We've had a solid enquiry from an army supply unit. They want an uncrewed, electric, tracked cargo carrier to take stores the last stretch over fields and forest tracks, driven remotely by someone who has to see all round it. They'll run the machines and pay for the repairs themselves, far from a workshop. So two people should get the load deck off without tools, and a track should be changeable with hand tools without opening up the electrics. A dead machine must be movable by pushing or towing. Anyone standing beside it must be able to stop it, and so must the operator by radio. Plan on 150 a year.

It carries 500 kg, either as loose crates or on a 1,200 x 800 mm pallet, loaded from either side over a sill no higher than 750 mm. Top speed is 15 km/h, with 5 kW of traction power at 48 V. One charge should cover 15 km, loaded out and empty back. Fully loaded it climbs short 25 degree banks and stays put on them with the power off. It has to turn round within 2.5 m and clear 140 mm between the tracks. It also pulls a small trailer on a 50 mm ball to ISO 1103, with 50 kg on the ball. Expect mud, hosing down and 40 °C summers. For transport it must stay within 1.8 m long, 1.6 m wide and 1.6 m high with the aerials up, and under 500 kg empty.

We build special vehicles, so we have machining, sheet and plate work, welding, joinery, painting and an electrical shop. Outside we can call on foundries, forges, plastics and rubber moulders, gear cutters, composite and upholstery firms, and circuit board houses.

---

## What 954 kg asks of two tracks

I budget 400 kg empty. The pieces add up to about 454 kg, still to be weighed, so I size for 954 kg laden, or 9.36 kN.

- **Bank:** 9.36 x (sin 25 + 0.1 cos 25) = 4.8 kN. The sprocket's pitch radius is 12 x 72 / 2π = 137.5 mm, so each sprocket needs 330 Nm.
- **Turn on the spot on grass, friction 0.6:** 0.6 x 9.36 x 817 / (4 x 950) = 1.2 kN a track. With rolling drag that is about 230 Nm.
- **Speed:** 15 km/h is 290 rpm at 864 mm a turn.
- **Trip:** 704 kg on average and 10% drag give 690 N. Over 15 km that is 2.9 kWh, or 3.6 kWh at 80% efficiency. Electronics add about 0.4 kWh.

## Choices that set the layout

| Choice | Taken | Alternative | Why it loses |
|---|---|---|---|
| Steering | One motor a side | One 5 kW motor, inner track braked | It pivots about the braked track and sweeps 2.85 m. Opposed tracks need 2.13 m |
| Motor place | In the hull, 25:1 reducers | Direct drive inside the sprocket | At 30 kPa shear and 200 mm diameter, 400 Nm needs a 212 mm long rotor; the track is 180 mm wide |
| Road wheels | Sprung arm for each twin | Wheels fixed to the beam | One stone takes a side's whole 4.7 kN and lifts that side by its full height |
| Hull | 2.5 mm steel tub, 34 kg | 5 mm aluminium, 23 kg | It saves 11 kg, but welding softens it around the track and drive mounts |
| Deck sides | Drop sides | Fixed rails | The rail top is 886 mm up, over the 750 mm limit |

Each drive unit reaches 298 mm inward from the hull's side. Two back to back leave 44 mm between them, and that sets the 640 mm hull. The batteries lie low ahead of them.

## From motor to sprocket

Each motor gives 11 Nm rated and is limited to 17 Nm. Through 25:1 at 94% that is 258 and 400 Nm, against the 330 Nm needed. The reducer is rated 450 Nm. The motor leads carry 95 A for a minute, which is about 50 m of bank at 3 km/h. At top speed 77 Nm remains, enough for 12% drag.

Track pull stays off the reducer. The output shaft runs in two 45 x 85 mm taper bearings in its own housing. With 9 kN at the sprocket (3.0 kN of tension in each run plus 2.9 kN of pull), 42 mm outside the bearing, the 45 mm seat sees 42 MPa. Two keys carry the torque at 65 MPa (10 kN on 51 x 3 mm each).

A 15 Nm spring-applied brake on each motor holds 375 Nm at the sprocket. Together they hold 5.5 kN against the bank's 4.0 kN. One T-handle at the rear opens both: its wire pulls the left lever while the conduit pushes the right one, so unequal brakes both open.

## Keeping the track on and the load level

Ten twin wheels carry 0.94 kN each on average and straddle the guide horns. The road wheels' polyurethane springs sit 64 mm from the arm's pivot and the axle 74 mm, so a laden spring carries 1.1 kN. About 20 of the 30 mm of travel remain, and less at the front, because the deck's middle lies about 110 mm ahead of the wheels' middle. With equal wheel loads the rear outrigger takes about three quarters of a side. At three times the weight that is 10.6 kN x 143 mm = 1.5 kNm, or 81 MPa in 80 x 60 x 4 tube.

The load of 500 kg puts 490 N more on each wheel and sinks it by about 10 mm, so the ten wheels resist tipping with about 41 kNm a radian. A pallet against the front rail bears 305 mm ahead of their middle. Its 1.5 kNm tips the carrier by 0.037 rad: the nose sinks by 10 + 0.037 x 803 = 40 mm and the hull's front edge by 10 + 0.037 x 700 = 36 mm, while the tow ball rises by 16 mm. A pallet against the rear rail and 50 kg on the ball lower the ball by 25 mm.

An M20 screw tensions the idler against a recoil spring preloaded to 26 x 215 = 5.6 kN. Full reverse torque pushes the idler back with 2.9 x 1.84 = 5.3 kN. The screw's nut rocks on a ball face, so play in the slider doesn't bend the screw.

## A deck that opens and lifts off

The deck is a frame of 30 mm aluminium tube under 12 mm plywood, with 1,194 x 1,320 mm between the rails. Four ball lock pins hold the corners. Two spring bolts hold the middle, with levers under the lifting handles. The deck weighs roughly 36 kg: 20 of tube, 13 of plywood and 3 of fittings.

## Pieces, materials and processes

At 150 a year, cutting and folding need no dedicated tools, and the operator can straighten or copy most pieces.

| Family | Material | Process and what it asks |
|---|---|---|
| Skirts, fenders, nose, sensor posts, covers | 5052, 2 to 3 mm | Laser, fold, some TIG; one bend radius a panel |
| Hull, hitch, hangers, brackets | S355, 2 to 12 mm | Laser, fold, MAG; pivot bores reamed after welding |
| Track beams, outriggers | S355 tube | Saw, drill |
| Deck frame and rails | 6061-T6 tube | Saw, drill, TIG |
| Deck floor | Plywood | Router, varnish |
| Swing arms | 6061-T6 bar | Saw, drill, ream |
| Wheels, rollers, output housings | 6061-T6 | Turn; housings also milled |
| Axles, pins, tension screws | C45 | Turn; wheel axles and pivot pins also ground |
| Output shafts | 42CrMo4 | Turn, mill, grind |
| Sprockets | C45 | Laser, bore, induction harden |
| Tyres | Natural rubber | Moulded onto the wheels |
| Heat sinks | 6063-T6 extrusion | Saw, drill, anodise |
| Seals | EPDM | Laser |

Tracks, motors, reducers, brakes, bearings, wheel and recoil springs, batteries, inverters, cameras, radios, latches and the tow ball are bought.

## Cables and coolant out of the mud

Two 51.2 V, 52 Ah packs hold 5.3 kWh. At 5 kW the main loop carries about 111 A (5,000 / 0.88 / 51.2) in 35 mm² cable. Traction and data cables are tied separately. Post cables run inside the posts to a network switch in the cross housing, and what goes on into the hull passes through glands. A 12 x 6 mm hose loop cools both motors. If all 680 W of loss at 5 kW goes into the 25 W/K cooler, the coolant runs 27 K above the air, so about 67 °C on a 40 °C day.

A stop button on the left post and a radio receiver act in two channels. Either one opens the contactor and closes both brakes. The parts list has no stop transmitter to pair with the receiver yet; one must be added.

## Building and mending it

Weld and coat the frames. Fit isolator, hitch, cooler and brake release in the empty hull, then the drives, inverters, motor cables and coolant hoses. Bolt on the finished track frames and lay the tracks. Add nose, fenders, posts and skirts. Packs and the other electronics follow, then the remaining wiring, with the packs connected last. Close the rear panel before fitting the tow ball, whose top stands 16 mm above the panel's lower edge. Close the lids and lower the deck.

To change a track, lift off the deck, take off the skirt and fender from outside, unplugging two cameras and cutting two cable ties, slacken the idler and unbolt the sprocket. The hull stays shut, but the track has to be worked past the post's foot arm, which stands outside the sprocket.

## Check against the brief

| Target | Verdict |
|---|---|
| 150 a year | Met: no process needs a larger run |
| 500 kg, pallet | Pallet: met, 1,320 x 1,194 mm between rails. Load: not shown; the joists' bending where they overhang the sills must be worked out at three times the weight |
| Sill 750 mm, either side | Met: about 670 mm over the dropped side |
| 15 km/h, 5 kW, 48 V | Met on firm ground: 10% drag takes 64 of the 77 Nm left |
| 15 km a charge | To be tested: 4.0 of 5.3 kWh |
| 25 degree bank, and holding | Torque: met for about a minute's climb. Brakes: met, 5.5 against 4.0 kN. Grip: to be tested, as holding alone needs a friction of tan 25 = 0.47, which wet mud may not give |
| Turn in 2.5 m | Met: 2.13 m |
| 140 mm clearance | **Missed** with a pallet against the front rail: the hull's front edge clears only 170 - 36 = 134 mm. The bumper's middle is 190 mm up empty, as at 125 mm it would miss by 15 mm even before loading, and clears 190 - 40 = 150 mm. Wooden blocks on the deck's floor must keep the load 100 mm off the front rail. The pallet then bears 205 mm ahead of the wheels' middle and tips the carrier by 4.9 x 0.205 / 41 = 0.0245 rad, so the hull's front edge clears 170 - 10 - 17 = 143 mm, to be measured, as the spring rates are estimates |
| 1.8 x 1.6 x 1.6 m | Met: 1.60 x 1.45 x 1.42 m |
| Under 500 kg | To be weighed: about 454 kg by addition, less than a tenth under |
| ISO 1103 ball, 50 kg | To be tested: 66 mm to the rear panel, less 3 mm at its screw heads. The ball's centre is 385 mm up empty and 360 to 401 mm laden, within the 350 to 420 mm usual for road trailers; at 338 mm it would be 12 mm too low even empty. The buyer must give the trailer's own weight, which adds to the pull and the hold on a bank |
| Mud, hosing, 40 °C | To be tested |
| Stop by hand and radio | Radio: **missed** until a transmitter joins the receiver; the operator's console is not part of this design, and the buyer must say who supplies it. By hand: **missed**, as the one button faces back on the left post, out of reach from the front and the right side. Three more buttons, at the right rear and both front corners, must join both channels; their seats and leads are still to be worked out. Stopping distance to be tested |
| Moving a dead machine | Brakes: met, one handle opens both. Force: to be measured, as 10% drag takes 0.45 kN empty and 0.94 kN laden, before the reducers and motors that turn along; it is towed by the rear ball, as there is no front eye |
| Deck off, track change | Deck: met, with four pins, two spring bolts and about 18 kg a person. Track: to be tested, because of the foot arm, which must be bolted on instead of welded if the track won't pass |
| All-round view | **Missed:** cargo over about 260 mm blocks the post cameras' forward view; the nose camera remains. The two forward-looking post cameras must move to the nose's corners, ahead of the load; their seats and leads there are still to be worked out |

Other weak spots:

- The skirts end 150 mm above the ground, or about 140 mm laden, and 120 mm at the front with a pallet against the front rail. At 95 mm they would catch on ruts that the hull clears; at 150 mm they still hang 20 mm below it, so their lower edges must rise to the hull's 170 mm.
- The recoil preload is only 5% above full reverse pull, so standing track tension can let the idler give. The inverters must cap reverse torque at the bank's 330 Nm, which pushes with 2.4 x 1.84 = 4.4 kN.
- With the idler fully forward and its play taken up, the tread clears the nose by an estimated 8 mm. Run it so in mud before release, and cut the bumper back if it rubs.
- Nose down on a steep bank, a tall load probably tips the carrier onto its raised idlers. This is to be tested before release. The idlers must come down until they catch the nose before it drops, and the tallest safe load be worked out; turning will then take more torque.

The model below doesn't have the three further stop buttons, the stop transmitter, the lower idlers, the moved cameras, the higher skirts or the deck's blocks yet. Next, draw and test them. Release waits for all six.

design.py (build123d, millimetres) builds the pieces and their assembly, and ends with product, the parts list, where each made piece names the folder of its shop programs. Its other words: bodies: what moves as one, the first standing still; joins: how the copies of a body hold; joints: a tree, each at 0 in the pose drawn; stops: copies that meet at the end of a range; couples: gears, screws, belts and cables; followers: pushed along until they touch; rolls: how it runs on the floor; springs: their two ends; cables: drawn only; order: each copy with the way it comes from, and how far; show: about six seconds of the product at work; along: threaded on before the wire is fixed; carries: the load of its use; yearly: how many are made in a year; spec: the ratings, loads, sizes and flows of such a product; drives: what moves each axis; tools: tool points with their payload; harnesses: wires and cables with their ends, holds and runs, cut to length. Part 1 of 5:

FILE: design.py
"""Tracked electric cargo carrier with a drop-side deck and two sensor posts. It drives towards -X; its left side is -Y."""
import math
from collections import defaultdict

from build123d import *


X, Y, Z = Vector(1, 0, 0), Vector(0, 1, 0), Vector(0, 0, 1)
SIDES = {"left": -1, "right": 1}
BOTH = (-1, 1)
ON_BASE = (Align.CENTER, Align.CENTER, Align.MIN)

# Sheet, plate and screws
SHEET, BEND_R, STEEL_BEND_R = 3, 4, 6
LIGHT_PLATE, CHEEK, PLATE, HEAVY_PLATE = 5, 6, 8, 12
CLEAR = {3: 3.4, 4: 4.5, 5: 5.5, 6: 6.6, 8: 9, 10: 11, 12: 13.5}
CLOSE = {8: 8.4, 10: 10.5, 12: 13}  # ISO 273 fine, under bonded seals
SEALS = {5: (10, 1), 6: (11, 1), 8: (14, 1), 10: (16, 1.5), 12: (18, 1.5)}  # bonded seals: outside, thickness
PITCH = {3: 0.5, 4: 0.7, 5: 0.8, 6: 1, 8: 1.25, 10: 1.5, 12: 1.75, 20: 2.5}
CLINCH = {5: (6.4, 8.7, 2), 6: (8.7, 11, 4), 8: (10.5, 12.7, 5.5)}  # hole, body, height
RIVET_NUT, RIVET_SINK = {5: 7, 6: 9, 8: 11}, 1  # holes, depth of their countersink
WASHERS = {8: (16, 8.4, 1.6), 10: (20, 10.5, 2)}  # ISO 7089: outside, bore, thickness
SPONGE_T, SPONGE_FITTED = 5, 3.5  # closed-cell seals of lids and covers; the screws' shoulders set the squeeze
SHOULDER_D, SHOULDER_HOLE = 8, 8.5

# Skirts: x and z of the side face's corners
SKIRT_Y, SKIRT_TOP, SKIRT_BOTTOM, SKIRT_BEVEL, SKIRT_TAB_Y = 700, 530, 150, 18, 642
SKIRT_KEEL = (-433, -89)
SKIRT_SHOULDER_X, SKIRT_FOLD_X, SKIRT_FOLD_Z = 213, 592, (233, 419)
SKIRT_CORNER_X, SKIRT_CORNER_Y, SKIRT_CORNER_Z = 704, 604, (228, 424)
SKIRT_NOTCH, SKIRT_NOTCH_DEPTH = (-89, 112), 10
FLAP_HOLE, FLAP_EDGE, FLAP_PAIR, FLAP_PITCH = 5, 14, 32, 170  # fixing holes along the lower edges
MUDGUARD_Y, MUDGUARD_Z = 304, (215, 343)
SKIRT_TOP_SCREWS, SKIRT_TOP_SCREW_Y = (-540, 132), 660
SKIRT_SIDE_SCREW = (462, 345)
FACET_SCREWS, FACET_CAMERA = ((22, 328), (68, 390)), (80, 352)  # along the corner facet, z
SIDE_CAMERA, SIDE_CAMERA_D, SIDE_CAMERA_EAR = (-504, 486), 24, 15
CAMERA_CUTOUT = (62, 48)  # in the foot arm: the corner camera comes off with the skirt
VENT_AT, VENT_WIDTH, VENT_HEIGHT, VENT_SLOT, VENT_PITCH = (358, 344), 92, 104, 5, 13

# Nose
NOSE_X, NOSE_PLATE_X, NOSE_Y, NOSE_KINK_Y = -700, -600, 696, 322
BUMPER_END_Z, BUMPER_MID_Z, BUMPER_RISE = (265, 376), (190, 229), 69  # a pallet against the front rail sinks the nose by 40
BUMPER_SCREW = (675, 318)
NOSE_SCREWS = [(s * y, z) for s in BOTH for y, z in ((242, 318), (294, 413))]
NOSE_CAMERA_Z = 470

# Post portal
POST_FRONT, POST_BACK, HEAD_BACK = 655, 747, 886
POST_IN, POST_OUT = 480, 600
POST_Y = (POST_IN + POST_OUT) / 2
POST_BOTTOM, HEAD_FLOOR, POST_TOP = 345, 795, 1000
POST_HEEL, HEAD_BEVEL, HEAD_GUSSET = 42, 20, 15
FLARE_Z, CROSS_Y, CROSS_TOP = 637, 392, 518
PANEL_Z, HEAD_Z = 455, 900
HEAD_SCREWS = [(y, z) for y in (-44, 44) for z in (-88, 88)]
POST_SCREWS = [(584, 755), (584, 597), (584, 412), (496, 755), (474, 597), (412, 412)]
PANEL_SCREW_Y = (-380, -180, 20, 200, 380)
PANEL_SCREWS = [(y, PANEL_Z + z) for y in PANEL_SCREW_Y for z in (-48, 48)]
DOUBLER_Y, DOUBLER_W, DOUBLER_T, DOUBLER_Z = 285, 50, 10, (352, 511)
PORTAL_BOLTS = [(s * DOUBLER_Y, PANEL_Z + z) for s in BOTH for z in (-22, 22)]
CABLE_PORTS, CABLE_PORT_D = (-170, 170), 20.5
SWITCH_SCREWS = (-50, 50)
CAMERA_LEAD_PORT, LEAD_PORT_D = (585, 392), 10
ARM_TOP, ARM_BOTTOM, ARM_FRONT, ARM_REACH = 414, 305, 440, 134
WINDOW, CAMERA, CAMERA_SCREW = (66, 38), (94, 48, 38), 40
HEAD_CAMERA_Z, STOP_Z, KEY_Z, BUTTON_HOLE = 915, 671, 738, 22.3  # IEC 60947-5-1 panel hole
PUCK_X, PUCK_D, PUCK_H = 752, 112, 38
AERIAL_X, AERIAL_SPREAD, AERIAL_LEAN, AERIAL_SWING = 846, 33, 15, 13
RADIO_Z, RADIO_SCREW_R = 888, 20
RECEIVER, RECEIVER_X, RECEIVER_SCREW = (90, 60, 30), 825, 30  # stop radio in the left head
PAYLOAD_SOCKET, SERVICE_SOCKET, BREATHER = (-277, 452), (-120, 470), (-340, 462)
HATCH_Y, HATCH_Z, HATCH_W, HATCH_H, HATCH_OPEN = 235, 414, 250, 104, 33
HATCH_HINGES, HATCH_KNOB = (-85, 85), (100, 68)
CHARGE_SOCKET = (HATCH_Y, 462)
HITCH_X = 820
BALL_Z, JAW_Z, HITCH_WEB_L = 385, (243, 313), 110
HITCH_BOLTS = [(y, z) for y in (-62, 62) for z in (249, 319)]

# Deck
DECK_FRONT, DECK_REAR, DECK_Y, DECK_Z = -632, 622, 690, 611
TUBE, TUBE_R, FLOOR_T = 30, 3, 12
JOIST_WALL, TUBE_WALL, RAIL_WALL = 4, 2.5, 2
FLOOR_Z = DECK_Z + TUBE
FLOOR_TOP = FLOOR_Z + FLOOR_T
DECK_MID, DECK_L = (DECK_FRONT + DECK_REAR) / 2, DECK_REAR - DECK_FRONT
DECK_BAY, JOIST_L = (DECK_L - TUBE) / 3, 2 * (DECK_Y - TUBE)
JOISTS = [DECK_FRONT + TUBE / 2 + k * DECK_BAY for k in range(4)]
UPRIGHT, RAIL_GAP = 172, 2
DROP_SIDE_L = DECK_L - 2 * (TUBE + RAIL_GAP)
RAIL_LOW = FLOOR_TOP + 1 + TUBE / 2
RAIL_HIGH = RAIL_LOW + UPRIGHT + TUBE
HOOP_KNEE, HOOP_TOP, HOOP_LEAN = 918, 1006, 38
HOOP_KNEE_L = (HOOP_TOP - HOOP_KNEE) / math.cos(math.radians(HOOP_LEAN))
HOOP_Y = DECK_Y - TUBE / 2 - (HOOP_TOP - HOOP_KNEE) * math.tan(math.radians(HOOP_LEAN))
HINGE_X, HINGE_Z, SIDE_DROP, LATCH_OPEN = 280, 648, 132.5, 100
SIDE_HINGE = dict(length=60, leaf=30, barrel=12, pitch=36)
HATCH_HINGE = dict(length=40, leaf=20, barrel=11, pitch=25)
LATCH_REACH, LATCH_SCREWS, CATCH_SCREWS = 29.5, (-16, -44), [(12, -7), (12, 7)]
LATCH_X = (DECK_L - TUBE) / 2 - CATCH_SCREWS[0][0] - LATCH_REACH
LATCH_PIVOT, BAIL_PIVOT, BAIL_WIRE = (0, 0, 7.6), (-8, 0, 6.8), 3.5  # the shut lever lies 7 degrees past centre
HOOK_KNEE, HOOK_LIP, BAIL_REST, BAIL_PULL = 6, 5, 4.8, 0.3  # the shut bail is stretched by BAIL_PULL, and pulls with about 500 N
STOP_ANGLE, STOP_ANGLE_L, PAD, PAD_FITTED = (30, 5), 24, (20, 3), 2.4  # what the shut drop side bears on
BAR_PAD_X = DROP_SIDE_L / 2 - 165
HANDLE_PITCH, HANDLE_REACH, HANDLE_SLEEVE = 200, 30, 10
RIVET_HOLE = 4.1
FRONT_RAIL_BOLTS, HEAD_ACCESS = (-600, -200, 200, 600), 14
FLOOR_SCREWS = (-600, -150, 150, 600)
SILL_Y, FOOT_W, FOOT_H, FOOT_X, FOOT_L, MID_FOOT_L, FOOT_TAPER = 293, 40, 60, 540, 84, 174, 15
FOOT = (FOOT_W, FOOT_H, 3, 4)
SADDLE_L, SADDLE_W, SADDLE_H, DECK_PIN_Z, PIN_GRIP = 90, 47, 36, 22, 50
SADDLES_X = [DECK_MID + k * FOOT_X for k in (-1, 0, 1)]  # the corner feet are pinned from the ends; the middle ones have spring bolts
PIN_HOLE, FOOT_HOLE = 10.1, 10.2
LOCK_Z, LOCK_D, LOCK_HOLE, LOCK_LEVER, LOCK_BEND = 595, 10, 10.5, 160, 15
LOCK_Y, LOCK_GUIDE_Y, LOCK_GUIDE = (250, 660), 630, (80, 30)  # tip and lever of the shot bolt; its guide under the deck's edge
LOCK_COLLAR, LOCK_SPRING = (24, 10), (1.25, 14, 55)  # diameter and width; wire, diameter and fitted length
LOCK_PULL, COLLAR_SCREW = FOOT_W - 2 * FOOT[2] - LOCK_COLLAR[1], (8.5, 3, LOCK_COLLAR[1] / 2)
CRATE, CASE = (450, 400, 250), (250, 760, 235)
CRATES_AT, CASE_AT = [(-108, -450), (346, -450)], (460, 190)

# Hull
HULL_FRONT, HULL_REAR, HULL_Y, HULL_FLOOR, HULL_TOP = NOSE_PLATE_X + SHEET, POST_FRONT, 320, 170, 548
TUB_T, TOP_T, FRONT_T, REAR_T, FENDER_T = 2.5, 4, 2, 5, 2  # the tub's sheet has 88 HRB at most, for its clinch nuts
RIB_Y, RIB_W, RIB_L = 78, 32, HULL_TOP - TOP_T - HULL_FLOOR - TUB_T
HULL_IN = HULL_Y - TUB_T
HATCHWAYS, HATCHWAY_Y, LID_LAP, GASKET_T = {"front": (-560, -240), "rear": (-160, 622)}, 238, 26, 2
GASKET_FITTED = 1.7  # small solid gaskets are squeezed by 15 %
LID_SCREW_PITCH = 120
FENDER_Z, FENDER_Y, FENDER_LIP_X, APRON_X, APRON_Y, APRON_Z = 545, 676, -625, 300, 603, 425
FENDER_SCREWS, FENDER_SCREW_Z, KEY_HOLE = (-440, -120, 130, 558), 527, 12
HULL_LEAD_PORT = (-504, 486)
GUSSET = (70, 60)
CROSSMEMBER, CROSSMEMBER_L = (60, 60, 2.5, 5), 2 * (HULL_IN - PLATE)
BEARERS, BEARER, BEARER_TOP = (-200, 195, 600), 30, 383
PACK, PACKS_X, PACK_RAIL_Y, PACK_SCREW_X, PACK_FOOT = (300, 400, 185), (-400, 0), 216, 120, 5
PACK_Z, PACK_RAIL_L = HULL_FLOOR + TUB_T + TUBE, PACKS_X[1] - PACKS_X[0] + PACK[0] - 20  # the rails leave the belly room to dent
PACK_POLE = (100, 60)
INVERTER, INVERTER_AT, INVERTER_SCREWS = (200, 120, 55), (260, 462), [(x, z) for x in (-85, 85) for z in (-45, 25)]
PHASE_PITCH, DC_POLE = 16, (40, 25)
SINK_L, SINK_Z, SINK_BASE, FINS, FIN_PITCH, FIN_H, FIN_T = 116, 448, 5, 12, 17, 40, (3, 2)
ISOLATOR_AT, ISOLATOR_W, ISOLATOR_HOLE, ISOLATOR_SCREW = (249, 285), 68, 50, 26
HULL_BREATHER, RELEASE_AT = (150, 300), (170, 205)
COOLER_AT, COOLER, COOLER_SCREWS = (-186, 260), (200, 160, 86), (170, 90)
COOLER_PORT_X, COOLER_PORT_D, STUB_PITCH, STUB_L, HOSE_D, HOSE_BORE = 64, 50, 28, 12, 12, 6

# Electronics tray
TRAY_X, TRAY_Y, MOUNT_H, MOUNT_Y = (172, 615), 232, 20, 200
TRAY_TOP = BEARER_TOP + MOUNT_H + SHEET
FUSES_AT, FUSE_STUD = [(228, 60), (228, 130)], 26
MINUS_AT, MINUS_STUDS = (228, -105), (-60, -36, -12, 12, 36, 60)
AUX_FUSES_AT, DIODE_AT, AUX_STUD = [(345, 95), (345, 150)], (485, 85), 15
STUD_BASE = 25
CONTACTOR_AT, CONVERTER_AT, COMPUTER_AT, IMU_AT = (335, 20), (470, 150), (475, -148), (340, -70)
BOARD_AT, BOARD, BOARD_HOLES, STANDOFF = (490, 0), (160, 110), (148, 98), 12
FEET = {"Fuse holder": (48, 0), "Auxiliary fuse": (34, 0), "Charge diode": (34, 0), "Minus bar": (0, 82), "Contactor": (0, 40),
        "Converter": (0, 44), "Computer": (0, 58), "Inertial sensor": (26, 0)}

# Running gear
TRACK_Y, TRACK_W, TRACK_PITCH, TRACK_LINKS = 475, 180, 72, 42
BELT, TREAD, CORD, HORN_H, HORN_Y, BELT_DENT = 20, 15, 10, 22, (27, 45), 0.3  # the wheels dent the running face
WHEEL_D, IDLER_D, ROLLER_D, TYRE_T, TYRE_W, TYRE_Y = 180, 200, 100, 10, 32, 64  # all wheels are twins that straddle the horns
WHEEL_Z = BELT + TREAD + WHEEL_D / 2
IDLER_AT, ROLLER_AT, DRIVE_AT = (-529, 172), (-190, 440), (480, 310)
TEETH, ROOT_D, TIP_D, SPROCKET_T, SPROCKET_WINDOW, SPOKE_W = 12, 255, 292, 20, (70, 112), 18
WHEEL_HOLES, IDLER_HOLES = (40, 7, 108), (45, 7, 122)  # diameter, count, circle
BEARING_BORE, BEARING_D, BEARING_W = 25, 47, 12  # 6005
HUB_BORE = BEARING_D - 0.04  # R7
SPACER_D, SEAL_W, BEARING_GAP, AXLE_NUT_H, AXLE_THREAD, AXLE_RELIEF = 32, 10, 15, 7, 8.5, (22.6, 3)
HUB_D, HUB_IN, HUB_OUT = 58, -22, 40  # from the middle of the tyre, outward
BEARING_SEATS = (HUB_IN + SEAL_W + 0.5 + BEARING_W, HUB_IN + SEAL_W + 0.5 + BEARING_W + BEARING_GAP)
AXLE_SHOULDER, AXLE_END = TYRE_Y + BEARING_SEATS[0] - BEARING_W, TYRE_Y + BEARING_SEATS[1] + BEARING_W
ROLLER_HALF, ROLLER_SEAT, SPIGOT = 25, 2.5, 20
BEAM_X, BEAM_Z, BEAM_W, BEAM_H, BEAM_WALL, BEAM_R = (-330, 322), 250, 60, 80, 4, 8
BEAM_TOP, BEAM_BOTTOM = BEAM_Z + BEAM_H / 2, BEAM_Z - BEAM_H / 2
SLIDER, OUTRIGGER = (50, 70, BEAM_WALL, BEAM_R), (BEAM_H, BEAM_W, BEAM_WALL, BEAM_R)
FLANGE, FLANGE_BOLTS = (160, 96), (124, 60)
OUTRIGGER_L = TRACK_Y - BEAM_W / 2 - HULL_Y - HEAVY_PLATE
PIN_D, PIN_HEAD, PIN_THREAD, BUSH_D, BUSH_L, BUSH_FLANGE, END_PLAY, LARGE_WASHER = 25, (32, 3), 17, 28, 20, 1.5, 0.5, (30, 10.5, 2.5)

# Suspension: each twin wheel has its own swing arm and a damping spring of cellular polyurethane
BOGIES = {"front": -200, "rear": 200}
SPRING_D, SPRING_FLOOR, SPRING_FREE, SPRING_FITTED = 50, 7, 60, 54  # fitted: under the empty vehicle
SWING_L, SWING_H, SWING_HOLE, SWING_SLOPE, WHEEL_TRAVEL = 76, 40, 22, 14, 30
SWING_PIVOT, SPRING_X = 28, 92  # from the middle of the bogie
SWING_W = BEAM_W - 2 * (BUSH_FLANGE + END_PLAY)
PIVOT_Z, WHEEL_X = WHEEL_Z + SWING_L * math.sin(math.radians(SWING_SLOPE)), SWING_PIVOT + SWING_L * math.cos(math.radians(SWING_SLOPE))
BUMP = SWING_SLOPE + math.degrees(math.asin((WHEEL_Z + WHEEL_TRAVEL - PIVOT_Z) / SWING_L))  # the axle's spacers meet the hangers
DROOP = math.degrees(math.asin((2 * SWING_PIVOT - LIGHT_PLATE) / math.hypot(SWING_H, SWING_H))) - 45 - SWING_SLOPE  # the arm's heel meets the web
BLOCK, TAIL_X, TAIL_SPRING_X, TAIL_PAD, TAIL_PAD_X = 40, 515, 100, (60, 40), 67
TAIL_PIVOT, TAIL_W = (295, BEAM_TOP + BLOCK / 2), BEAM_W + 2 * (BUSH_FLANGE + END_PLAY)
TAIL_WEB, TAIL_WEB_DROP = (85, 285), 55  # along the arm, and below its line, where the sprocket's teeth pass

# Track tensioner and recoil spring
YOKE_X, YOKE_T, SLIDER_L, SLIDE, STOP_PIN_X = -385, 20, 200, (-30, 25), -275
STOP_PIN_L, COTTER_AT = 70, 65.5  # ISO 2341 B
SCREW_Z, COLLAR_X, COLLAR_L, COLLAR_AF, THREAD_L, SHANK_D, SHANK_THREAD = 328, -304, 18, 30, 100, 24, 40
RECOIL_D, RECOIL_WIRE, RECOIL_COILS, RECOIL_FITTED = 50, (11.5, 9), 12, 152  # 26 of preload give 5.6 kN, more than the drive pulls; 27 of stroke remain
LUG_X = COLLAR_X + LIGHT_PLATE + RECOIL_FITTED
YOKE_HOLE, YOKE_SINK = 29, 35  # seat of the tension nut
NUT_AF, NUT_D, NUT_HEAD, NUT_BALL_R, NUT_BARREL_D, NUT_BARREL_L = 36, 42, 10, 23, 26, YOKE_T + 1  # lengths from the yoke's rear face

# Drive, along its axis outward from the hull's side
DRIVE_FLANGE, DRIVE_PCD, DRIVE_PILOT, HOUSING_FLANGE, HOUSING_FLANGE_T = 186, 160, 120, 196, 14
DRIVE_PLATE, SPROCKET_PCD, SPROCKET_PILOT = 194, 110, 70
SPROCKET_SEAT = TRACK_Y - HULL_Y - SPROCKET_T / 2
CUP_SEATS, TAPER_W, SEAL_SEAT = (42, 92), 20.75, 116  # 30209
CUP_BORE, CONE_SEAT, SEAL_LAND = 84.96, 45.02, 70
RING_BORE, RING_CORD, RING_GROOVE = 180, 3, (4.2, 2.3)  # outside the bolt circle
KEY, KEY_AT, KEY_DEPTH = (63, 12, 8), -32, 5  # two keys DIN 6885 A
REDUCER_FACE, MOTOR_FACE, BRAKE_FACE, ENCODER_FACE = -TUB_T - PLATE, -111, -221, -276
MOTOR_PCD, BRAKE_PCD, ENCODER_PCD = 145, 112, 70
RATIO, REDUCER_PILOT_L, HEAD_POCKET = 25, 4, (16, 5.5)  # the reducer has its own pilot and two screws, whose heads lie in the housing's flange
BRAKE_D, BRAKE_CLOCK, RELEASE_Z, RELEASE_R, RELEASE_ANGLE, RELEASE_PULL = 130, 120, BRAKE_FACE - 25, 130, 8, 36
JACKET_PORTS = [(93, y, MOTOR_FACE - 30) for y in (-35, 35)]

# Bowden cable of the brakes' hand release
EYE_L, EYE_BORE, RELEASE_STUD_L = 10, CLEAR[5], 30
RELEASE_GUIDE_L, RELEASE_ROD_L = 62, 45  # inward from the rear wall's outer face
WIRE_D, WIRE_BORE, CONDUIT_D, CONDUIT_SEAT = 1.5, 2, 5, 12  # 7 x 7 stainless rope in lined flat-wire conduit
BOW_LEAD, BOW_R, BOW_TURN = 20, 75, 105
FERRULE_D, FERRULE_SPIGOT = 10, EYE_BORE - 0.1
FERRULE_TIP, FERRULE_TAIL = -8, 20  # outward from the middle of the eye
E_CLIP, E_CLIP_AT = (4, 9, 0.7), EYE_L / 2 + 0.3  # DIN 6799: groove, outside, thickness; from the middle of the eye


# ---------------------------------------------------------------- features

def facing(at, way, x=None):
    """A place whose z points along way."""
    way = Vector(way)
    return Plane(Vector(at), x_dir=x or (X if abs(way.X) < 1e-6 else Z.cross(way)), z_dir=way).location


def grid(dx, dy):
    return [(i * dx / 2, j * dy / 2) for i in BOTH for j in BOTH]


def circle_of(count, pcd, start=0):
    return [(pcd / 2 * math.cos(a), pcd / 2 * math.sin(a)) for a in (math.radians(start + 360 * k / count) for k in range(count))]


def drill(d, way, points, depth=2 * SHEET):
    with Locations(*[facing(p, way) for p in points]):
        Hole(d / 2, depth)


def rivet_nut_holes(d, way, points):
    with Locations(*[facing(p, way) for p in points]):
        CounterSinkHole(RIVET_NUT[d] / 2, RIVET_NUT[d] / 2 + RIVET_SINK, 2 * TUBE_WALL, 90)


def blind_thread(d, depth, at, way):
    """A tapped hole with its deeper tap drill and the drill's point."""
    core, deep = round(d - PITCH[d], 1) / 2, depth + 3 * PITCH[d]
    place = facing(at, way)
    section = outline([(0, 0), (d / 2, 0), (d / 2, -depth), (core, -depth), (core, -deep), (0, -deep - core * math.tan(math.radians(20)))], plane=Plane.XZ)
    revolve(place * section, Axis(at, way), mode=Mode.SUBTRACT)


def outline(points, r=0, plane=Plane.XY):
    with BuildSketch(plane) as sketch:
        Polygon(*(points if area_normal([Vector(p) for p in points]).Z > 0 else points[::-1]), align=None)
        if r:
            fillet(sketch.vertices(), r)
    return sketch.sketch


def symmetric(half):
    return half + [(-a, b) for a, b in reversed(half)]


def block(x, y, z, mode=Mode.ADD):
    """A box between the given limits."""
    with Locations((sum(x) / 2, sum(y) / 2, sum(z) / 2)):
        Box(abs(x[1] - x[0]), abs(y[1] - y[0]), abs(z[1] - z[0]), mode=mode)


def boss(d, height, way, points):
    with Locations(*[facing(p, way) for p in points]):
        Cylinder(d / 2, height, align=ON_BASE)


def opening(size, r, places, depth=2 * SHEET):
    with BuildSketch(*[Plane(p) for p in places]) as sketch:
        SlotOverall(*size) if 2 * r == size[1] else RectangleRounded(*size, r)
    extrude(sketch.sketch, depth, both=True, mode=Mode.SUBTRACT)


def stepped(outside, inside=None, edge=0.5, sharp=()):
    """Half section of a turned piece. outside and inside run z, diameter, z, diameter, ... z; outer corners are chamfered, except at +-sharp."""
    def corners(steps):
        return [Vector(steps[k] / 2, steps[k + j]) for k in range(1, len(steps), 2) for j in BOTH]
    ring = corners(outside) + corners(inside or (outside[0], 0, outside[-1]))[::-1]
    points = []
    for before, here, after in zip(ring[-1:] + ring, ring, ring[1:] + ring[:1]):
        a, b = here - before, after - here
        cut = min(edge, 0.4 * a.length, 0.4 * b.length) if a.cross(b).Z > 0 and here.X and abs(here.Y) not in sharp else 0
        points += [here - a.normalized() * cut, here + b.normalized() * cut] if cut else [here]
    return outline([(p.X, p.Y) for p in points], plane=Plane.XZ)


def box_tube(length, w=TUBE, h=TUBE, wall=RAIL_WALL, r=TUBE_R, bevels=(0, 0)):
    """Tube along X about its middle; each end leans by its bevel, towards +X at the top."""
    with BuildSketch(Plane.YZ) as section:
        RectangleRounded(w, h, r)
        if r > wall:
            RectangleRounded(w - 2 * wall, h - 2 * wall, r - wall, mode=Mode.SUBTRACT)
        else:
            Rectangle(w - 2 * wall, h - 2 * wall, mode=Mode.SUBTRACT)
    extrude(section.sketch, length / 2 + h, both=True)
    ends = [(s * length / 2 + s * k * h * math.tan(math.radians(b)), s * k * h) for s, b in zip(BOTH, bevels) for k in BOTH]
    extrude(outline(ends, plane=Plane.XZ), w, both=True, mode=Mode.INTERSECT)


def sides_of(ring):
    return list(zip(ring, ring[1:] + ring[:1]))


def area_normal(ring):
    return sum((a.cross(b) for a, b in sides_of(ring)), Vector()).normalized()


def shared_edge(one, other):
    for i, (a, b) in enumerate(sides_of(one)):
        way = (b - a).normalized()
        for j, ends in enumerate(sides_of(other)):
            low, high = sorted((p - a).dot(way) for p in ends)
            if all((p - a).cross(way).length < 1e-4 for p in ends) and min(high, (b - a).length) - max(low, 0) > 1:
                return i, j, (ends[1] - ends[0]).dot(way) > 0


def folded(out, *faces, t=SHEET, r=BEND_R, corner=3):
    """Sheet-metal feature: a base face that looks along out, then its flanges, each by the sharp corners of its outer side.
    A flange is bent from the first face that it shares an edge with; any other shared edge is left open as a seam."""
    rings = [[Vector(p) for p in face] for face in faces]
    if area_normal(rings[0]).dot(out) < 0:
        rings[0].reverse()
    setback, bends = defaultdict(float), []
    for k, ring in enumerate(rings[1:], 1):
        for count, p in enumerate(p for p in range(k) if shared_edge(rings[p], ring)):
            if not count and shared_edge(rings[p], ring)[2]:
                ring.reverse()
            i, j, _ = shared_edge(rings[p], ring)
            (a, b), n, m = sides_of(rings[p])[i], area_normal(rings[p]), area_normal(ring)
            angle = math.atan2(n.cross(m).dot((b - a).normalized()), n.dot(m))
            setback[p, i] = setback[k, j] = (t + 0.5 if count else r + t * (angle > 0)) * math.tan(abs(angle) / 2)
            if not count:
                bends.append((p, i, k, j, angle))
    flats, solids = [], []
    for k, ring in enumerate(rings):
        n, ways = area_normal(ring), [(b - a).normalized() for a, b in sides_of(ring)]
        backs = [setback[k, i] for i in range(len(ring))]
        flats.append([p + (ways[i] * backs[i - 1] - ways[i - 1] * backs[i]) / ways[i - 1].cross(ways[i]).dot(n) for i, p in enumerate(ring)])
        face = Face(Wire.make_polygon(flats[k]))
        free = [v for v in face.vertices() if any((Vector(v) - p).length < 1e-6 for p in ring)]
        solids.append(Solid.extrude(face.fillet_2d(corner, free) if corner and free else face, n * -t))
    for p, i, k, j, angle in bends:
        (a, b), n = sides_of(flats[p])[i], area_normal(rings[p])
        way = (b - a).normalized()
        low, high = sorted((q - a).dot(way) for q in sides_of(flats[k])[j])
        start, end = a + way * max(low, 0), a + way * min(high, (b - a).length)
        axis = Axis(a - n * (r + t), way) if angle > 0 else Axis(a + n * r, -way)
        solids.append(Solid.revolve(Face(Wire.make_polygon([start, end, end - n * t, start - n * t])), math.degrees(abs(angle)), axis))
    add(solids[0].fuse(*solids[1:], tol=1e-4))


def other_hand(part):
    with BuildPart() as piece:
        add(part)
        mirror(about=Plane.XZ, mode=Mode.REPLACE)
    return piece.part


def at_x(x, points):
    return [(x, y, z) for y, z in points]


def at_y(y, points):
    return [(x, y, z) for x, z in points]


def at_z(z, points):
    return [(x, y, z) for x, y in points]


def strip(path, y0, y1):
    """Faces between y0 and y1 along a path of (x, z)."""
    return [at_y(y0, [a, b]) + at_y(y1, [b, a]) for a, b in zip(path, path[1:])]


# ---------------------------------------------------------------- bodywork (folded panels are laid out on the vehicle's datum)

FACET_WAY = Vector(SKIRT_CORNER_X - SKIRT_FOLD_X, SKIRT_CORNER_Y - SKIRT_Y).normalized()
FACET_OUT = Z.cross(FACET_WAY)
FLARE = math.atan2(POST_IN - CROSS_Y, FLARE_Z - CROSS_TOP)
PORTAL_THROAT = [(POST_IN + SHEET, FLARE_Z - SHEET * math.tan(FLARE / 2)), (CROSS_Y + SHEET * math.tan(math.pi / 4 - FLARE / 2), CROSS_TOP - SHEET)]
HEAD_OUTLINE = [(POST_BACK, HEAD_FLOOR - HEAD_GUSSET), (POST_BACK + HEAD_GUSSET, HEAD_FLOOR), (HEAD_BACK, HEAD_FLOOR), (HEAD_BACK, POST_TOP),
                (POST_FRONT + HEAD_BEVEL, POST_TOP), (POST_FRONT, POST_TOP - HEAD_BEVEL)]


def handed(point, s):
    x, y, z = Vector(point)
    return Vector(x, s * y, z)


def on_facet(along, z, depth=0):
    """A point on the right skirt's corner facet."""
    return Vector(SKIRT_FOLD_X, SKIRT_Y, z) + FACET_WAY * along - FACET_OUT * depth


def side_camera_screws(at, out):
    return [Vector(at) + (out.cross(Z) - Z) * k * SIDE_CAMERA_EAR for k in BOTH]


def side_camera_holes(at, out):
    drill(SIDE_CAMERA_D + 1, out, [at], 3 * SHEET)
    drill(CLEAR[4], out, side_camera_screws(at, out), 3 * SHEET)


def camera_window(at, long_way):
    opening(WINDOW, WINDOW[1] / 2, [facing(at, X, long_way)])
    drill(CLEAR[4], X, [Vector(at) + long_way * k * CAMERA_SCREW for k in BOTH])


def vent_slots():
    """Chevron slots that fill a hexagon, four above its middle and four below."""
    slope = math.tan(math.radians(30))
    with BuildSketch(Plane.XZ.offset(-SKIRT_Y)) as sketch:
        with Locations(VENT_AT):
            for k in range(4):
                apex = VENT_HEIGHT / 2 - k * VENT_PITCH
                reach = min(VENT_WIDTH / 2, (apex - VENT_SLOT - 2) / slope)
                drop = reach * slope
                for turn in (0, 180):
                    Polygon((0, apex), (-reach, apex - drop), (-reach, apex - drop - VENT_SLOT), (0, apex - VENT_SLOT),
                            (reach, apex - drop - VENT_SLOT), (reach, apex - drop), align=None, rotation=turn)
    return sketch.sketch


def flap_holes():
    edge = [Vector(p) for p in at_y(SKIRT_Y, [(NOSE_X, BUMPER_END_Z[0]), *[(x, SKIRT_BOTTOM) for x in SKIRT_KEEL], (SKIRT_FOLD_X, SKIRT_FOLD_Z[0])])]
    for a, b in zip(edge, edge[1:]):
        way, pairs = (b - a).normalized(), round((b - a).length / FLAP_PITCH)
        for k in range(pairs):
            yield from ((a + b) / 2 + way * ((k - (pairs - 1) / 2) * FLAP_PITCH + s * FLAP_PAIR / 2) + way.cross(Y) * FLAP_EDGE for s in BOTH)


def make_right_skirt():
    tip, top, notch = NOSE_X + SHEET, SKIRT_TOP + SKIRT_BEVEL, SKIRT_TOP - SKIRT_NOTCH_DEPTH
    fold_low, fold_high = [Vector(SKIRT_FOLD_X, SKIRT_Y, z) for z in SKIRT_FOLD_Z]
    corner_low, corner_high = [Vector(SKIRT_CORNER_X, SKIRT_CORNER_Y, z) for z in SKIRT_CORNER_Z]
    shoulder = Vector(SKIRT_SHOULDER_X, SKIRT_Y, SKIRT_TOP)
    side = [fold_low, fold_high, shoulder] + at_y(SKIRT_Y, [
        (SKIRT_NOTCH[1], SKIRT_TOP), (SKIRT_NOTCH[1] - 14, notch), (SKIRT_NOTCH[0] + 14, notch), (SKIRT_NOTCH[0], SKIRT_TOP),
        (NOSE_PLATE_X, SKIRT_TOP), (NOSE_PLATE_X, BUMPER_END_Z[1] + BUMPER_RISE), (tip, BUMPER_END_Z[1]), (tip, BUMPER_END_Z[0]),
        (SKIRT_KEEL[0], SKIRT_BOTTOM), (SKIRT_KEEL[1], SKIRT_BOTTOM)])
    bevel = [(SKIRT_Y, SKIRT_TOP), (SKIRT_Y - SKIRT_BEVEL, top), (SKIRT_TAB_Y, top)]
    tabs = [at_x(x0, [a, b]) + at_x(x1, [b, a]) for x0, x1 in ((NOSE_PLATE_X, SKIRT_NOTCH[0]), (SKIRT_NOTCH[1], SKIRT_SHOULDER_X - 10))
            for a, b in zip(bevel, bevel[1:])]
    slope = [shoulder, fold_high, corner_high, shoulder + (corner_high - fold_high) * 0.25 + (shoulder - fold_high) * 0.05]
    mudguard = at_x(SKIRT_CORNER_X, [(SKIRT_CORNER_Y, SKIRT_CORNER_Z[0]), (SKIRT_CORNER_Y, MUDGUARD_Z[1]),
                                     (MUDGUARD_Y, MUDGUARD_Z[1]), (MUDGUARD_Y, MUDGUARD_Z[0])])
    y, z = BUMPER_SCREW
    nose_tab = at_x(tip, [(SKIRT_Y, z - 35), (SKIRT_Y, z + 30), (y - 18, z + 30), (y - 18, z - 35)])
    with BuildPart() as skirt:
        folded(Y, side, [fold_low, fold_high, corner_high, corner_low], slope, mudguard, nose_tab, *tabs)
        extrude(vent_slots(), SHEET, both=True, mode=Mode.SUBTRACT)
        drill(CLEAR[8], Z, [(x, SKIRT_TOP_SCREW_Y, top) for x in SKIRT_TOP_SCREWS])
        drill(CLEAR[8], Y, at_y(SKIRT_Y, [SKIRT_SIDE_SCREW]))
        drill(FLAP_HOLE, Y, flap_holes())
        drill(CLEAR[8], FACET_OUT, [on_facet(*p) for p in FACET_SCREWS])
        drill(CLINCH[8][0], X, at_x(tip, [BUMPER_SCREW]))
        side_camera_holes(at_y(SKIRT_Y, [SIDE_CAMERA])[0], Y)
        side_camera_holes(on_facet(*FACET_CAMERA), FACET_OUT)
    return skirt.part


def make_left_skirt():
    return other_hand(make_right_skirt())


def make_right_foot_arm():
    y = SKIRT_Y - SHEET
    start = on_facet(0, ARM_TOP, SHEET)
    knee, end = start + FACET_WAY * ((y - start.Y) / FACET_WAY.Y), on_facet(ARM_REACH, ARM_TOP, SHEET)
    front, down = Vector(ARM_FRONT, y, ARM_TOP), Z * (ARM_BOTTOM - ARM_TOP)
    top = [front, knee, end] + at_z(ARM_TOP, [(end.X - 9, POST_OUT), (POST_FRONT, POST_OUT), (POST_FRONT, POST_Y),
                                              (POST_FRONT - 25, POST_Y), (SKIRT_FOLD_X - 10, y - 60), (ARM_FRONT, y - 30)])
    flanges = [[a, b, b + down, a + down] for a, b in ((front, knee - X * 2 * SHEET), (knee + FACET_WAY * 2 * SHEET, end - FACET_WAY * SHEET))]
    with BuildPart() as arm:
        folded(Z, top, *flanges, corner=0)
        drill(CLINCH[8][0], Y, at_y(y, [SKIRT_SIDE_SCREW]))
        drill(CLINCH[8][0], FACET_OUT, [on_facet(*p, SHEET) for p in FACET_SCREWS])
        opening(CAMERA_CUTOUT, 5, [facing(on_facet(FACET_CAMERA[0] - 6, FACET_CAMERA[1], SHEET), FACET_OUT)])
    return arm.part


def make_left_foot_arm():
    return other_hand(make_right_foot_arm())


def make_right_fender():
    front, rear, skirt_end = HULL_FRONT + 1, HULL_REAR - 3, SKIRT_SHOULDER_X - 20
    top = at_z(FENDER_Z, [(FENDER_LIP_X, HULL_Y), (rear, HULL_Y), (rear, APRON_Y), (APRON_X - 40, APRON_Y), (skirt_end, FENDER_Y),
                          (FENDER_LIP_X, FENDER_Y)])
    root = at_y(HULL_Y, [(front, FENDER_Z), (rear, FENDER_Z), (rear, FENDER_SCREW_Z - 15), (front, FENDER_SCREW_Z - 15)])
    apron = at_y(APRON_Y, [(APRON_X, FENDER_Z), (rear, FENDER_Z), (rear, APRON_Z), (SKIRT_FOLD_X - 60, APRON_Z), (APRON_X, APRON_Z + 60)])
    with BuildPart() as fender:
        folded(Z, top, root, apron, t=FENDER_T, r=3)
        drill(CLEAR[6], Y, [(x, HULL_Y, FENDER_SCREW_Z) for x in FENDER_SCREWS])
        drill(KEY_HOLE, Y, [(FENDER_SCREWS[-1], APRON_Y, FENDER_SCREW_Z)])  # lets a driver through to the last screw
        drill(CLINCH[8][0], Z, [(x, SKIRT_TOP_SCREW_Y, FENDER_Z) for x in SKIRT_TOP_SCREWS])
    return fender.part


def make_left_fender():
    return other_hand(make_right_fender())


def make_nose_plate():
    root = BUMPER_MID_Z[1] + BUMPER_RISE
    plate = symmetric([(NOSE_KINK_Y + 3, root), (NOSE_KINK_Y + 3, root - 8), (NOSE_Y, BUMPER_END_Z[1] + BUMPER_RISE - 10),
                       (NOSE_Y, SKIRT_TOP - 2), (NOSE_Y - 14, FENDER_Z - FENDER_T - 0.5)])
    with BuildPart() as nose:
        folded(-X, at_x(NOSE_PLATE_X, plate), *strip([(NOSE_PLATE_X, root), (NOSE_X, BUMPER_MID_Z[1])], -NOSE_KINK_Y, NOSE_KINK_Y), corner=0)
        drill(CLEAR[8], X, at_x(NOSE_PLATE_X, NOSE_SCREWS))
        camera_window((NOSE_PLATE_X, 0, NOSE_CAMERA_Z), Y)
    return nose.part


def make_bumper():
    back = Vector(NOSE_PLATE_X - NOSE_X, 0, BUMPER_RISE)
    kink, end = Vector(NOSE_X, NOSE_KINK_Y + 0.5, BUMPER_MID_Z[1]), Vector(NOSE_X, NOSE_Y, BUMPER_END_Z[1])
    reach = back * (1 - SHEET * abs(back.cross(end - kink).normalized().X) / back.X)  # the wing's edge butts on the nose plate
    seat = kink.Z - SHEET * back.normalized().X  # the nose plate's shelf lands on this edge
    band = symmetric([(NOSE_KINK_Y, BUMPER_MID_Z[0]), (NOSE_Y, BUMPER_END_Z[0]), (end.Y, end.Z), (kink.Y, kink.Z),
                      (kink.Y, seat - 6), (kink.Y - 4, seat - 6), (kink.Y - 4, seat)])
    with BuildPart() as bumper:
        folded(-X, at_x(NOSE_X, band), *[[handed(p, s) for p in (kink, end, end + reach, kink + reach)] for s in BOTH], corner=0)
        drill(CLEAR[8], X, at_x(NOSE_X, symmetric([BUMPER_SCREW])))
    return bumper.part


def portal_face(x, bottom, top):
    return at_x(x, symmetric([(POST_OUT - SHEET, bottom), (POST_OUT - SHEET, top), (POST_IN + SHEET, top), *PORTAL_THROAT]))


def post_strips(path):
    return [face for s in BOTH for face in strip(path, s * (POST_IN + SHEET), s * (POST_OUT - SHEET))]


def portal_mounting_holes(x):
    drill(CLOSE[10], X, at_x(x, PORTAL_BOLTS))
    drill(CABLE_PORT_D, X, [(x, y, PANEL_Z) for y in CABLE_PORTS])
    drill(CLEAR[5], X, [(x, y, PANEL_Z) for y in SWITCH_SCREWS])


def make_portal_front():
    with BuildPart() as front:
        folded(-X, portal_face(POST_FRONT, POST_BOTTOM, POST_TOP - HEAD_BEVEL), *post_strips(HEAD_OUTLINE[:2:-1]), corner=0)
        portal_mounting_holes(POST_FRONT)
        drill(LEAD_PORT_D, X, at_x(POST_FRONT, symmetric([CAMERA_LEAD_PORT])))
        for s in BOTH:
            camera_window((POST_FRONT, s * POST_Y, HEAD_CAMERA_Z), Z)
        drill(16.5, Z, [(PUCK_X, s * POST_Y, POST_TOP) for s in BOTH])
        drill(12.5, Z, [(AERIAL_X, POST_Y + s * AERIAL_SPREAD, POST_TOP) for s in BOTH])
    return front.part


def make_portal_doubler():
    with BuildPart() as doubler:
        extrude(outline(symmetric([(DOUBLER_W / 2, z) for z in DOUBLER_Z]), 5, Plane.YZ), DOUBLER_T)
        drill(CLEAR[10], X, [(0, 0, z) for _, z in PORTAL_BOLTS[:2]], DOUBLER_T)
    return doubler.part


PANEL_OPENING, POST_OPENING, POST_OPENING_Z, HEAD_OPENING = (730, 76), (60, 330), 600, (72, 140)


def receiver_screws():
    return [(RECEIVER_X + k * RECEIVER_SCREW, -POST_Y) for k in BOTH]


def make_portal_back():
    heel = [(POST_BACK, POST_BOTTOM + POST_HEEL), (POST_BACK - POST_HEEL, POST_BOTTOM), (POST_FRONT + SHEET, POST_BOTTOM)]
    head = [(POST_BACK, HEAD_FLOOR), (HEAD_BACK, HEAD_FLOOR), (HEAD_BACK, POST_TOP - SHEET)]
    with BuildPart() as back:
        folded(X, portal_face(POST_BACK, POST_BOTTOM + POST_HEEL, HEAD_FLOOR), *strip(heel, SHEET - POST_OUT, POST_OUT - SHEET), *post_strips(head), corner=0)
        opening(PANEL_OPENING, 8, [facing((POST_BACK, 0, PANEL_Z), X)])
        opening(POST_OPENING, 8, [facing((POST_BACK, s * POST_Y, POST_OPENING_Z), X) for s in BOTH])
        opening(HEAD_OPENING, 8, [facing((HEAD_BACK, s * POST_Y, HEAD_Z), X) for s in BOTH])
        drill(CLINCH[5][0], X, at_x(POST_BACK, symmetric(POST_SCREWS) + PANEL_SCREWS))
        drill(CLINCH[5][0], X, [(HEAD_BACK, s * POST_Y + y, HEAD_Z + z) for s in BOTH for y, z in HEAD_SCREWS])
        drill(6, Z, [(POST_FRONT + 20, s * POST_Y, POST_BOTTOM) for s in BOTH])  # drains
        drill(CLEAR[4], Z, at_z(HEAD_FLOOR, receiver_screws()))
    return back.part

def make_portal_liner():
    span = (POST_FRONT, POST_BACK)
    top = at_z(CROSS_TOP, [(POST_FRONT, -CROSS_Y), (POST_BACK, -CROSS_Y), (POST_BACK, CROSS_Y), (POST_FRONT, CROSS_Y)])
    flares = [[(x, s * CROSS_Y, CROSS_TOP) for x in span] + [(x, s * POST_IN, FLARE_Z) for x in span[::-1]] for s in BOTH]
    cheeks = [at_y(s * POST_IN, [(x, FLARE_Z) for x in span] + HEAD_OUTLINE) for s in BOTH]
    with BuildPart() as liner:
        folded(Z, top, *flares, *cheeks)
    return liner.part


def make_post_side():
    heel = [(POST_FRONT, POST_BOTTOM), (POST_BACK - POST_HEEL, POST_BOTTOM), (POST_BACK, POST_BOTTOM + POST_HEEL)]
    with BuildPart() as side:
        extrude(outline([(x - POST_FRONT, z - POST_BOTTOM) for x, z in heel + HEAD_OUTLINE], 3, Plane.XZ), SHEET / 2, both=True)
    return side.part


def post_cover(s, t=SHEET):
    low, high, edge = POST_BOTTOM + POST_HEEL + 5, HEAD_FLOOR - 5, SHEET + 1
    corners = [(POST_OUT - edge, low), (POST_OUT - edge, high), (POST_IN + edge, high),
               (POST_IN + edge, FLARE_Z), (CROSS_Y + edge, CROSS_TOP), (CROSS_Y + edge, low)]
    extrude(outline([(s * y, z) for y, z in corners], 3, Plane.YZ), t)
    drill(SHOULDER_HOLE, X, [(0, s * y, z) for y, z in POST_SCREWS])


def make_left_post_cover():
    with BuildPart() as cover:
        post_cover(-1)
        drill(BUTTON_HOLE, X, [(0, -POST_Y, z) for z in (STOP_Z, KEY_Z)])
    return cover.part


def make_right_post_cover():
    with BuildPart() as cover:
        post_cover(1)
        camera_window((0, POST_Y, STOP_Z), Z)
    return cover.part


def make_post_gasket():
    with BuildPart() as gasket:
        post_cover(1, SPONGE_T)
        opening(POST_OPENING, 8, [facing((0, POST_Y, POST_OPENING_Z), X)])
    return gasket.part


def make_head_cover(t=SHEET):
    with BuildPart() as cover:
        with BuildSketch(Plane.YZ):
            RectangleRounded(POST_OUT - POST_IN - 2, 2 * (POST_TOP - HEAD_Z) - 2, 4)
            with Locations(*HEAD_SCREWS):
                Circle(SHOULDER_HOLE / 2, mode=Mode.SUBTRACT)
        extrude(amount=t)
    return cover.part


def make_head_gasket():
    blank = make_head_cover(SPONGE_T)
    with BuildPart() as gasket:
        add(blank)
        opening(HEAD_OPENING, 8, [facing((0, 0, 0), X)])
    return gasket.part


def make_radio_cover():
    blank = make_head_cover()
    with BuildPart() as cover:
        add(blank)
        drill(CLEAR[4], X, [(0, y, RADIO_Z - HEAD_Z + z) for y, z in circle_of(4, 2 * RADIO_SCREW_R)])
    return cover.part


def hatch_hinge_holes():
    """Along the hinge line and away from it."""
    return [(y + k * HATCH_HINGE["pitch"] / 2, HATCH_HINGE["pitch"] / 2) for y in HATCH_HINGES for k in BOTH]


def panel_blank(t):
    extrude(outline(symmetric([(CROSS_Y + 2, POST_BOTTOM + POST_HEEL + 5), (CROSS_Y + 2, CROSS_TOP)]), 3, Plane.YZ), t)
    drill(SHOULDER_HOLE, X, at_x(0, PANEL_SCREWS))


def make_panel_gasket():
    with BuildPart() as gasket:
        panel_blank(SPONGE_T)
        opening(PANEL_OPENING, 8, [facing((0, 0, PANEL_Z), X)])
    return gasket.part


def make_rear_panel():
    with BuildPart() as panel:
        panel_blank(SHEET)
        drill(16.5, X, at_x(0, [PAYLOAD_SOCKET, SERVICE_SOCKET, BREATHER]))
        drill(31, X, at_x(0, [CHARGE_SOCKET]))
        drill(CLEAR[4], X, [(0, CHARGE_SOCKET[0] + k * 24, CHARGE_SOCKET[1]) for k in BOTH] + [(0, HATCH_Y + y, HATCH_Z + z) for y, z in hatch_hinge_holes()])
    return panel.part


def make_charge_hatch():
    with BuildPart() as hatch:
        extrude(outline(symmetric([(HATCH_W / 2, 4), (HATCH_W / 2, HATCH_H)]), 6, Plane.YZ), SHEET)
        drill(CLEAR[4], X, at_x(0, hatch_hinge_holes() + [HATCH_KNOB]))
        opening((18, 26), 3, [facing((0, PANEL_SCREW_Y[3] - HATCH_Y, 0), X)])  # swings over a panel screw
    return hatch.part


def make_hitch_plate():
    with BuildPart() as plate:
        extrude(outline(symmetric([(80, JAW_Z[0] - 14), (80, JAW_Z[1] + HEAVY_PLATE + 14)]), 10, Plane.YZ), PLATE)
        drill(CLEAR[10], X, at_x(0, HITCH_BOLTS), PLATE)
    return plate.part


def make_hitch_jaw():
    root = HULL_REAR + PLATE - HITCH_X
    with BuildPart() as jaw:
        with BuildSketch() as plan:
            Polygon((root, -42), (30, -28), (30, 28), (root, 42), align=None)
            fillet(plan.vertices().group_by(Axis.X)[-1], 24)
            Circle(12.75, mode=Mode.SUBTRACT)
        extrude(amount=HEAVY_PLATE)
    return jaw.part


def make_hitch_web():
    gap = JAW_Z[1] - JAW_Z[0] - HEAVY_PLATE
    with BuildPart() as web:
        extrude(outline([(0, 10), (10, 0), (HITCH_WEB_L, 0), (HITCH_WEB_L, gap), (10, gap), (0, gap - 10)], plane=Plane.XZ), PLATE / 2, both=True)
    return web.part


# ---------------------------------------------------------------- deck (tubes lie along X; +Y is the outer face of the deck's edges and the drop sides)

def hinge_screws():
    return [s * HINGE_X + k * SIDE_HINGE["pitch"] / 2 for s in BOTH for k in BOTH]


def handle_holes(out=1):
    for d, s in ((CLEAR[6], out), (HANDLE_SLEEVE + 0.2, -out)):
        drill(d, Y, [(k * HANDLE_PITCH / 2, s * TUBE / 2, 0) for k in BOTH])


def make_handle_sleeve():  # takes the screw's pull past the inner wall
    return sleeve(HANDLE_SLEEVE, 7, TUBE - TUBE_WALL, 0)


def make_deck_edge():
    with BuildPart() as tube:
        box_tube(DECK_L, wall=TUBE_WALL)
        rivet_nut_holes(5, Y, [(x, TUBE / 2, HINGE_Z - SIDE_HINGE["pitch"] / 2 - DECK_Z - TUBE / 2) for x in hinge_screws()])
        handle_holes()
    return tube.part


def make_deck_joist():
    with BuildPart() as tube:
        box_tube(JOIST_L, wall=JOIST_WALL)
        rivet_nut_holes(5, Z, [(y, 0, TUBE / 2) for y in FLOOR_SCREWS])
    return tube.part


def make_front_joist():
    with BuildPart() as tube:
        box_tube(JOIST_L, wall=JOIST_WALL)
        rivet_nut_holes(8, Z, [(y, 0, TUBE / 2) for y in FRONT_RAIL_BOLTS])
    return tube.part


def make_rear_joist():
    with BuildPart() as tube:
        box_tube(JOIST_L, wall=JOIST_WALL)
        handle_holes(-1)
    return tube.part


def make_deck_sill():
    with BuildPart() as tube:
        box_tube(DECK_BAY - TUBE, wall=TUBE_WALL)
    return tube.part


def make_deck_foot():
    with BuildPart() as foot:
        box_tube(FOOT_L, *FOOT, (FOOT_TAPER, -FOOT_TAPER))
        drill(FOOT_HOLE, Y, [(0, 0, DECK_PIN_Z - SHEET - FOOT_H / 2)], FOOT_W)
    return foot.part


def make_middle_foot():
    with BuildPart() as foot:
        box_tube(MID_FOOT_L, *FOOT, (FOOT_TAPER, -FOOT_TAPER))
        drill(LOCK_HOLE, Y, [(0, 0, LOCK_Z - DECK_Z + FOOT_H / 2)], FOOT_W)
    return foot.part


def make_lock_bolt():
    """Runs from its tip along Z; the lever lies along -X, under the deck's handle."""
    length = LOCK_Y[1] - LOCK_Y[0]
    with BuildPart() as bolt:
        with BuildLine():
            FilletPolyline((0, 0, 0), (0, 0, length), (-LOCK_LEVER, 0, length), radius=LOCK_BEND)
        with BuildSketch():
            Circle(LOCK_D / 2)
        sweep()
        chamfer([edge for face in bolt.faces().filter_by(GeomType.PLANE) for edge in face.edges()], 1)
    return bolt.part


def make_lock_spring():
    wire, outside, length = LOCK_SPRING
    return sleeve(outside, outside - 2 * wire, length, 0)


def make_lock_guide():
    """Carries the bolt's outer end; its slotted cheeks keep the lever level. The origin is the bolt's hole."""
    (width, height), reach, top = LOCK_GUIDE, DECK_Y - LOCK_GUIDE_Y, DECK_Z - LOCK_Z
    plan = symmetric([(width / 2, reach), (width / 2, 0)])
    right, back, left = [at_z(top, [a, b]) + at_z(top - height, [b, a]) for a, b in zip(plan, plan[1:])]
    with BuildPart() as guide:
        folded(-Y, back, left, right, corner=0)
        drill(LOCK_HOLE, Y, [(0, 0, 0)])
        opening((2 * (DECK_Y - LOCK_Y[1] + 7), LOCK_HOLE), LOCK_HOLE / 2, [facing((0, reach, 0), X)], width)
    return guide.part


def angle_bar(wide, high, wall, length):
    """Along X about its middle, with its corner on the axis."""
    extrude(outline([(0, 0), (wide, 0), (wide, wall), (wall, wall), (wall, high), (0, high)], plane=Plane.YZ), length / 2, both=True)


def make_side_stop():
    leg, wall = STOP_ANGLE
    with BuildPart() as stop:
        angle_bar(leg, leg, wall, STOP_ANGLE_L)
    return stop.part


def floor_screws():
    return [(x, y) for x in JOISTS[1:3] for y in FLOOR_SCREWS]


def make_deck_floor():
    with BuildPart() as floor:
        extrude(outline([(DECK_FRONT, -DECK_Y), (DECK_REAR, -DECK_Y), (DECK_REAR, DECK_Y), (DECK_FRONT, DECK_Y)]), FLOOR_T)
        opening((2 * (TUBE + RAIL_GAP), 2 * (TUBE + RAIL_GAP)), 6, [Pos(DECK_REAR, s * DECK_Y) for s in BOTH], FLOOR_T)
        drill(CLEAR[8], Z, [(JOISTS[0], y, 0) for y in FRONT_RAIL_BOLTS], FLOOR_T)
        with Locations(*at_z(FLOOR_T, floor_screws())):
            CounterSinkHole(CLEAR[5] / 2, 5.6, counter_sink_angle=90)
    return floor.part


def make_rail_upright():
    with BuildPart() as tube:
        box_tube(UPRIGHT)
    return tube.part


def make_side_bottom_bar():
    with BuildPart() as tube:
        box_tube(DROP_SIDE_L, wall=TUBE_WALL)
        rivet_nut_holes(5, Y, [(x, TUBE / 2, HINGE_Z + SIDE_HINGE["pitch"] / 2 - RAIL_LOW) for x in hinge_screws()])
    return tube.part


def make_side_top_bar():
    with BuildPart() as tube:
        box_tube(DROP_SIDE_L)
        drill(RIVET_HOLE, Y, [(s * (LATCH_X + x), TUBE / 2, 0) for s in BOTH for x in LATCH_SCREWS])
    return tube.part


def make_front_bottom_bar():
    with BuildPart() as tube:
        box_tube(JOIST_L, wall=JOIST_WALL)
        drill(CLEAR[8], Z, [(y, 0, -TUBE / 2) for y in FRONT_RAIL_BOLTS])
        drill(HEAD_ACCESS, Z, [(y, 0, TUBE / 2) for y in FRONT_RAIL_BOLTS])
    return tube.part


def make_end_bar():
    with BuildPart() as tube:
        box_tube(JOIST_L)
    return tube.part


CORNER_POST_L, HOOP_POST_L = RAIL_HIGH + TUBE / 2 - FLOOR_TOP, HOOP_KNEE - FLOOR_Z


def make_corner_post():
    with BuildPart() as tube:
        box_tube(CORNER_POST_L)
        drill(RIVET_HOLE, Z, [(RAIL_HIGH + z - FLOOR_TOP - CORNER_POST_L / 2, 0, TUBE / 2) for _, z in CATCH_SCREWS])
    return tube.part


def make_hoop_post():
    with BuildPart() as tube:
        box_tube(HOOP_POST_L, bevels=(0, HOOP_LEAN / 2))
        drill(RIVET_HOLE, Z, [(RAIL_HIGH + z - FLOOR_Z - HOOP_POST_L / 2, 0, TUBE / 2) for _, z in CATCH_SCREWS])
    return tube.part


def make_hoop_knee():
    with BuildPart() as tube:
        box_tube(HOOP_KNEE_L, bevels=(-HOOP_LEAN / 2, 45 - HOOP_LEAN / 2))
    return tube.part


def make_hoop_bar():
    with BuildPart() as tube:
        box_tube(2 * HOOP_Y, bevels=(HOOP_LEAN / 2 - 45, 45 - HOOP_LEAN / 2))
    return tube.part


# ---------------------------------------------------------------- hull

def outrigger_bolts(x):
    return [(x + dx, BEAM_Z + dz) for dx, dz in grid(*FLANGE_BOLTS)]


def lid_size(which, lap):
    x0, x1 = HATCHWAYS[which]
    return x1 - x0 + 2 * lap, 2 * (HATCHWAY_Y + lap)


def lid_screws(which):
    """Round the rim, about the lid's middle."""
    length, width = lid_size(which, LID_LAP / 2)
    along, over = round(length / LID_SCREW_PITCH), round(width / LID_SCREW_PITCH)
    return ([(length * (k / along - 0.5), s * width / 2) for k in range(along + 1) for s in BOTH]
            + [(s * length / 2, width * (k / over - 0.5)) for k in range(1, over) for s in BOTH])
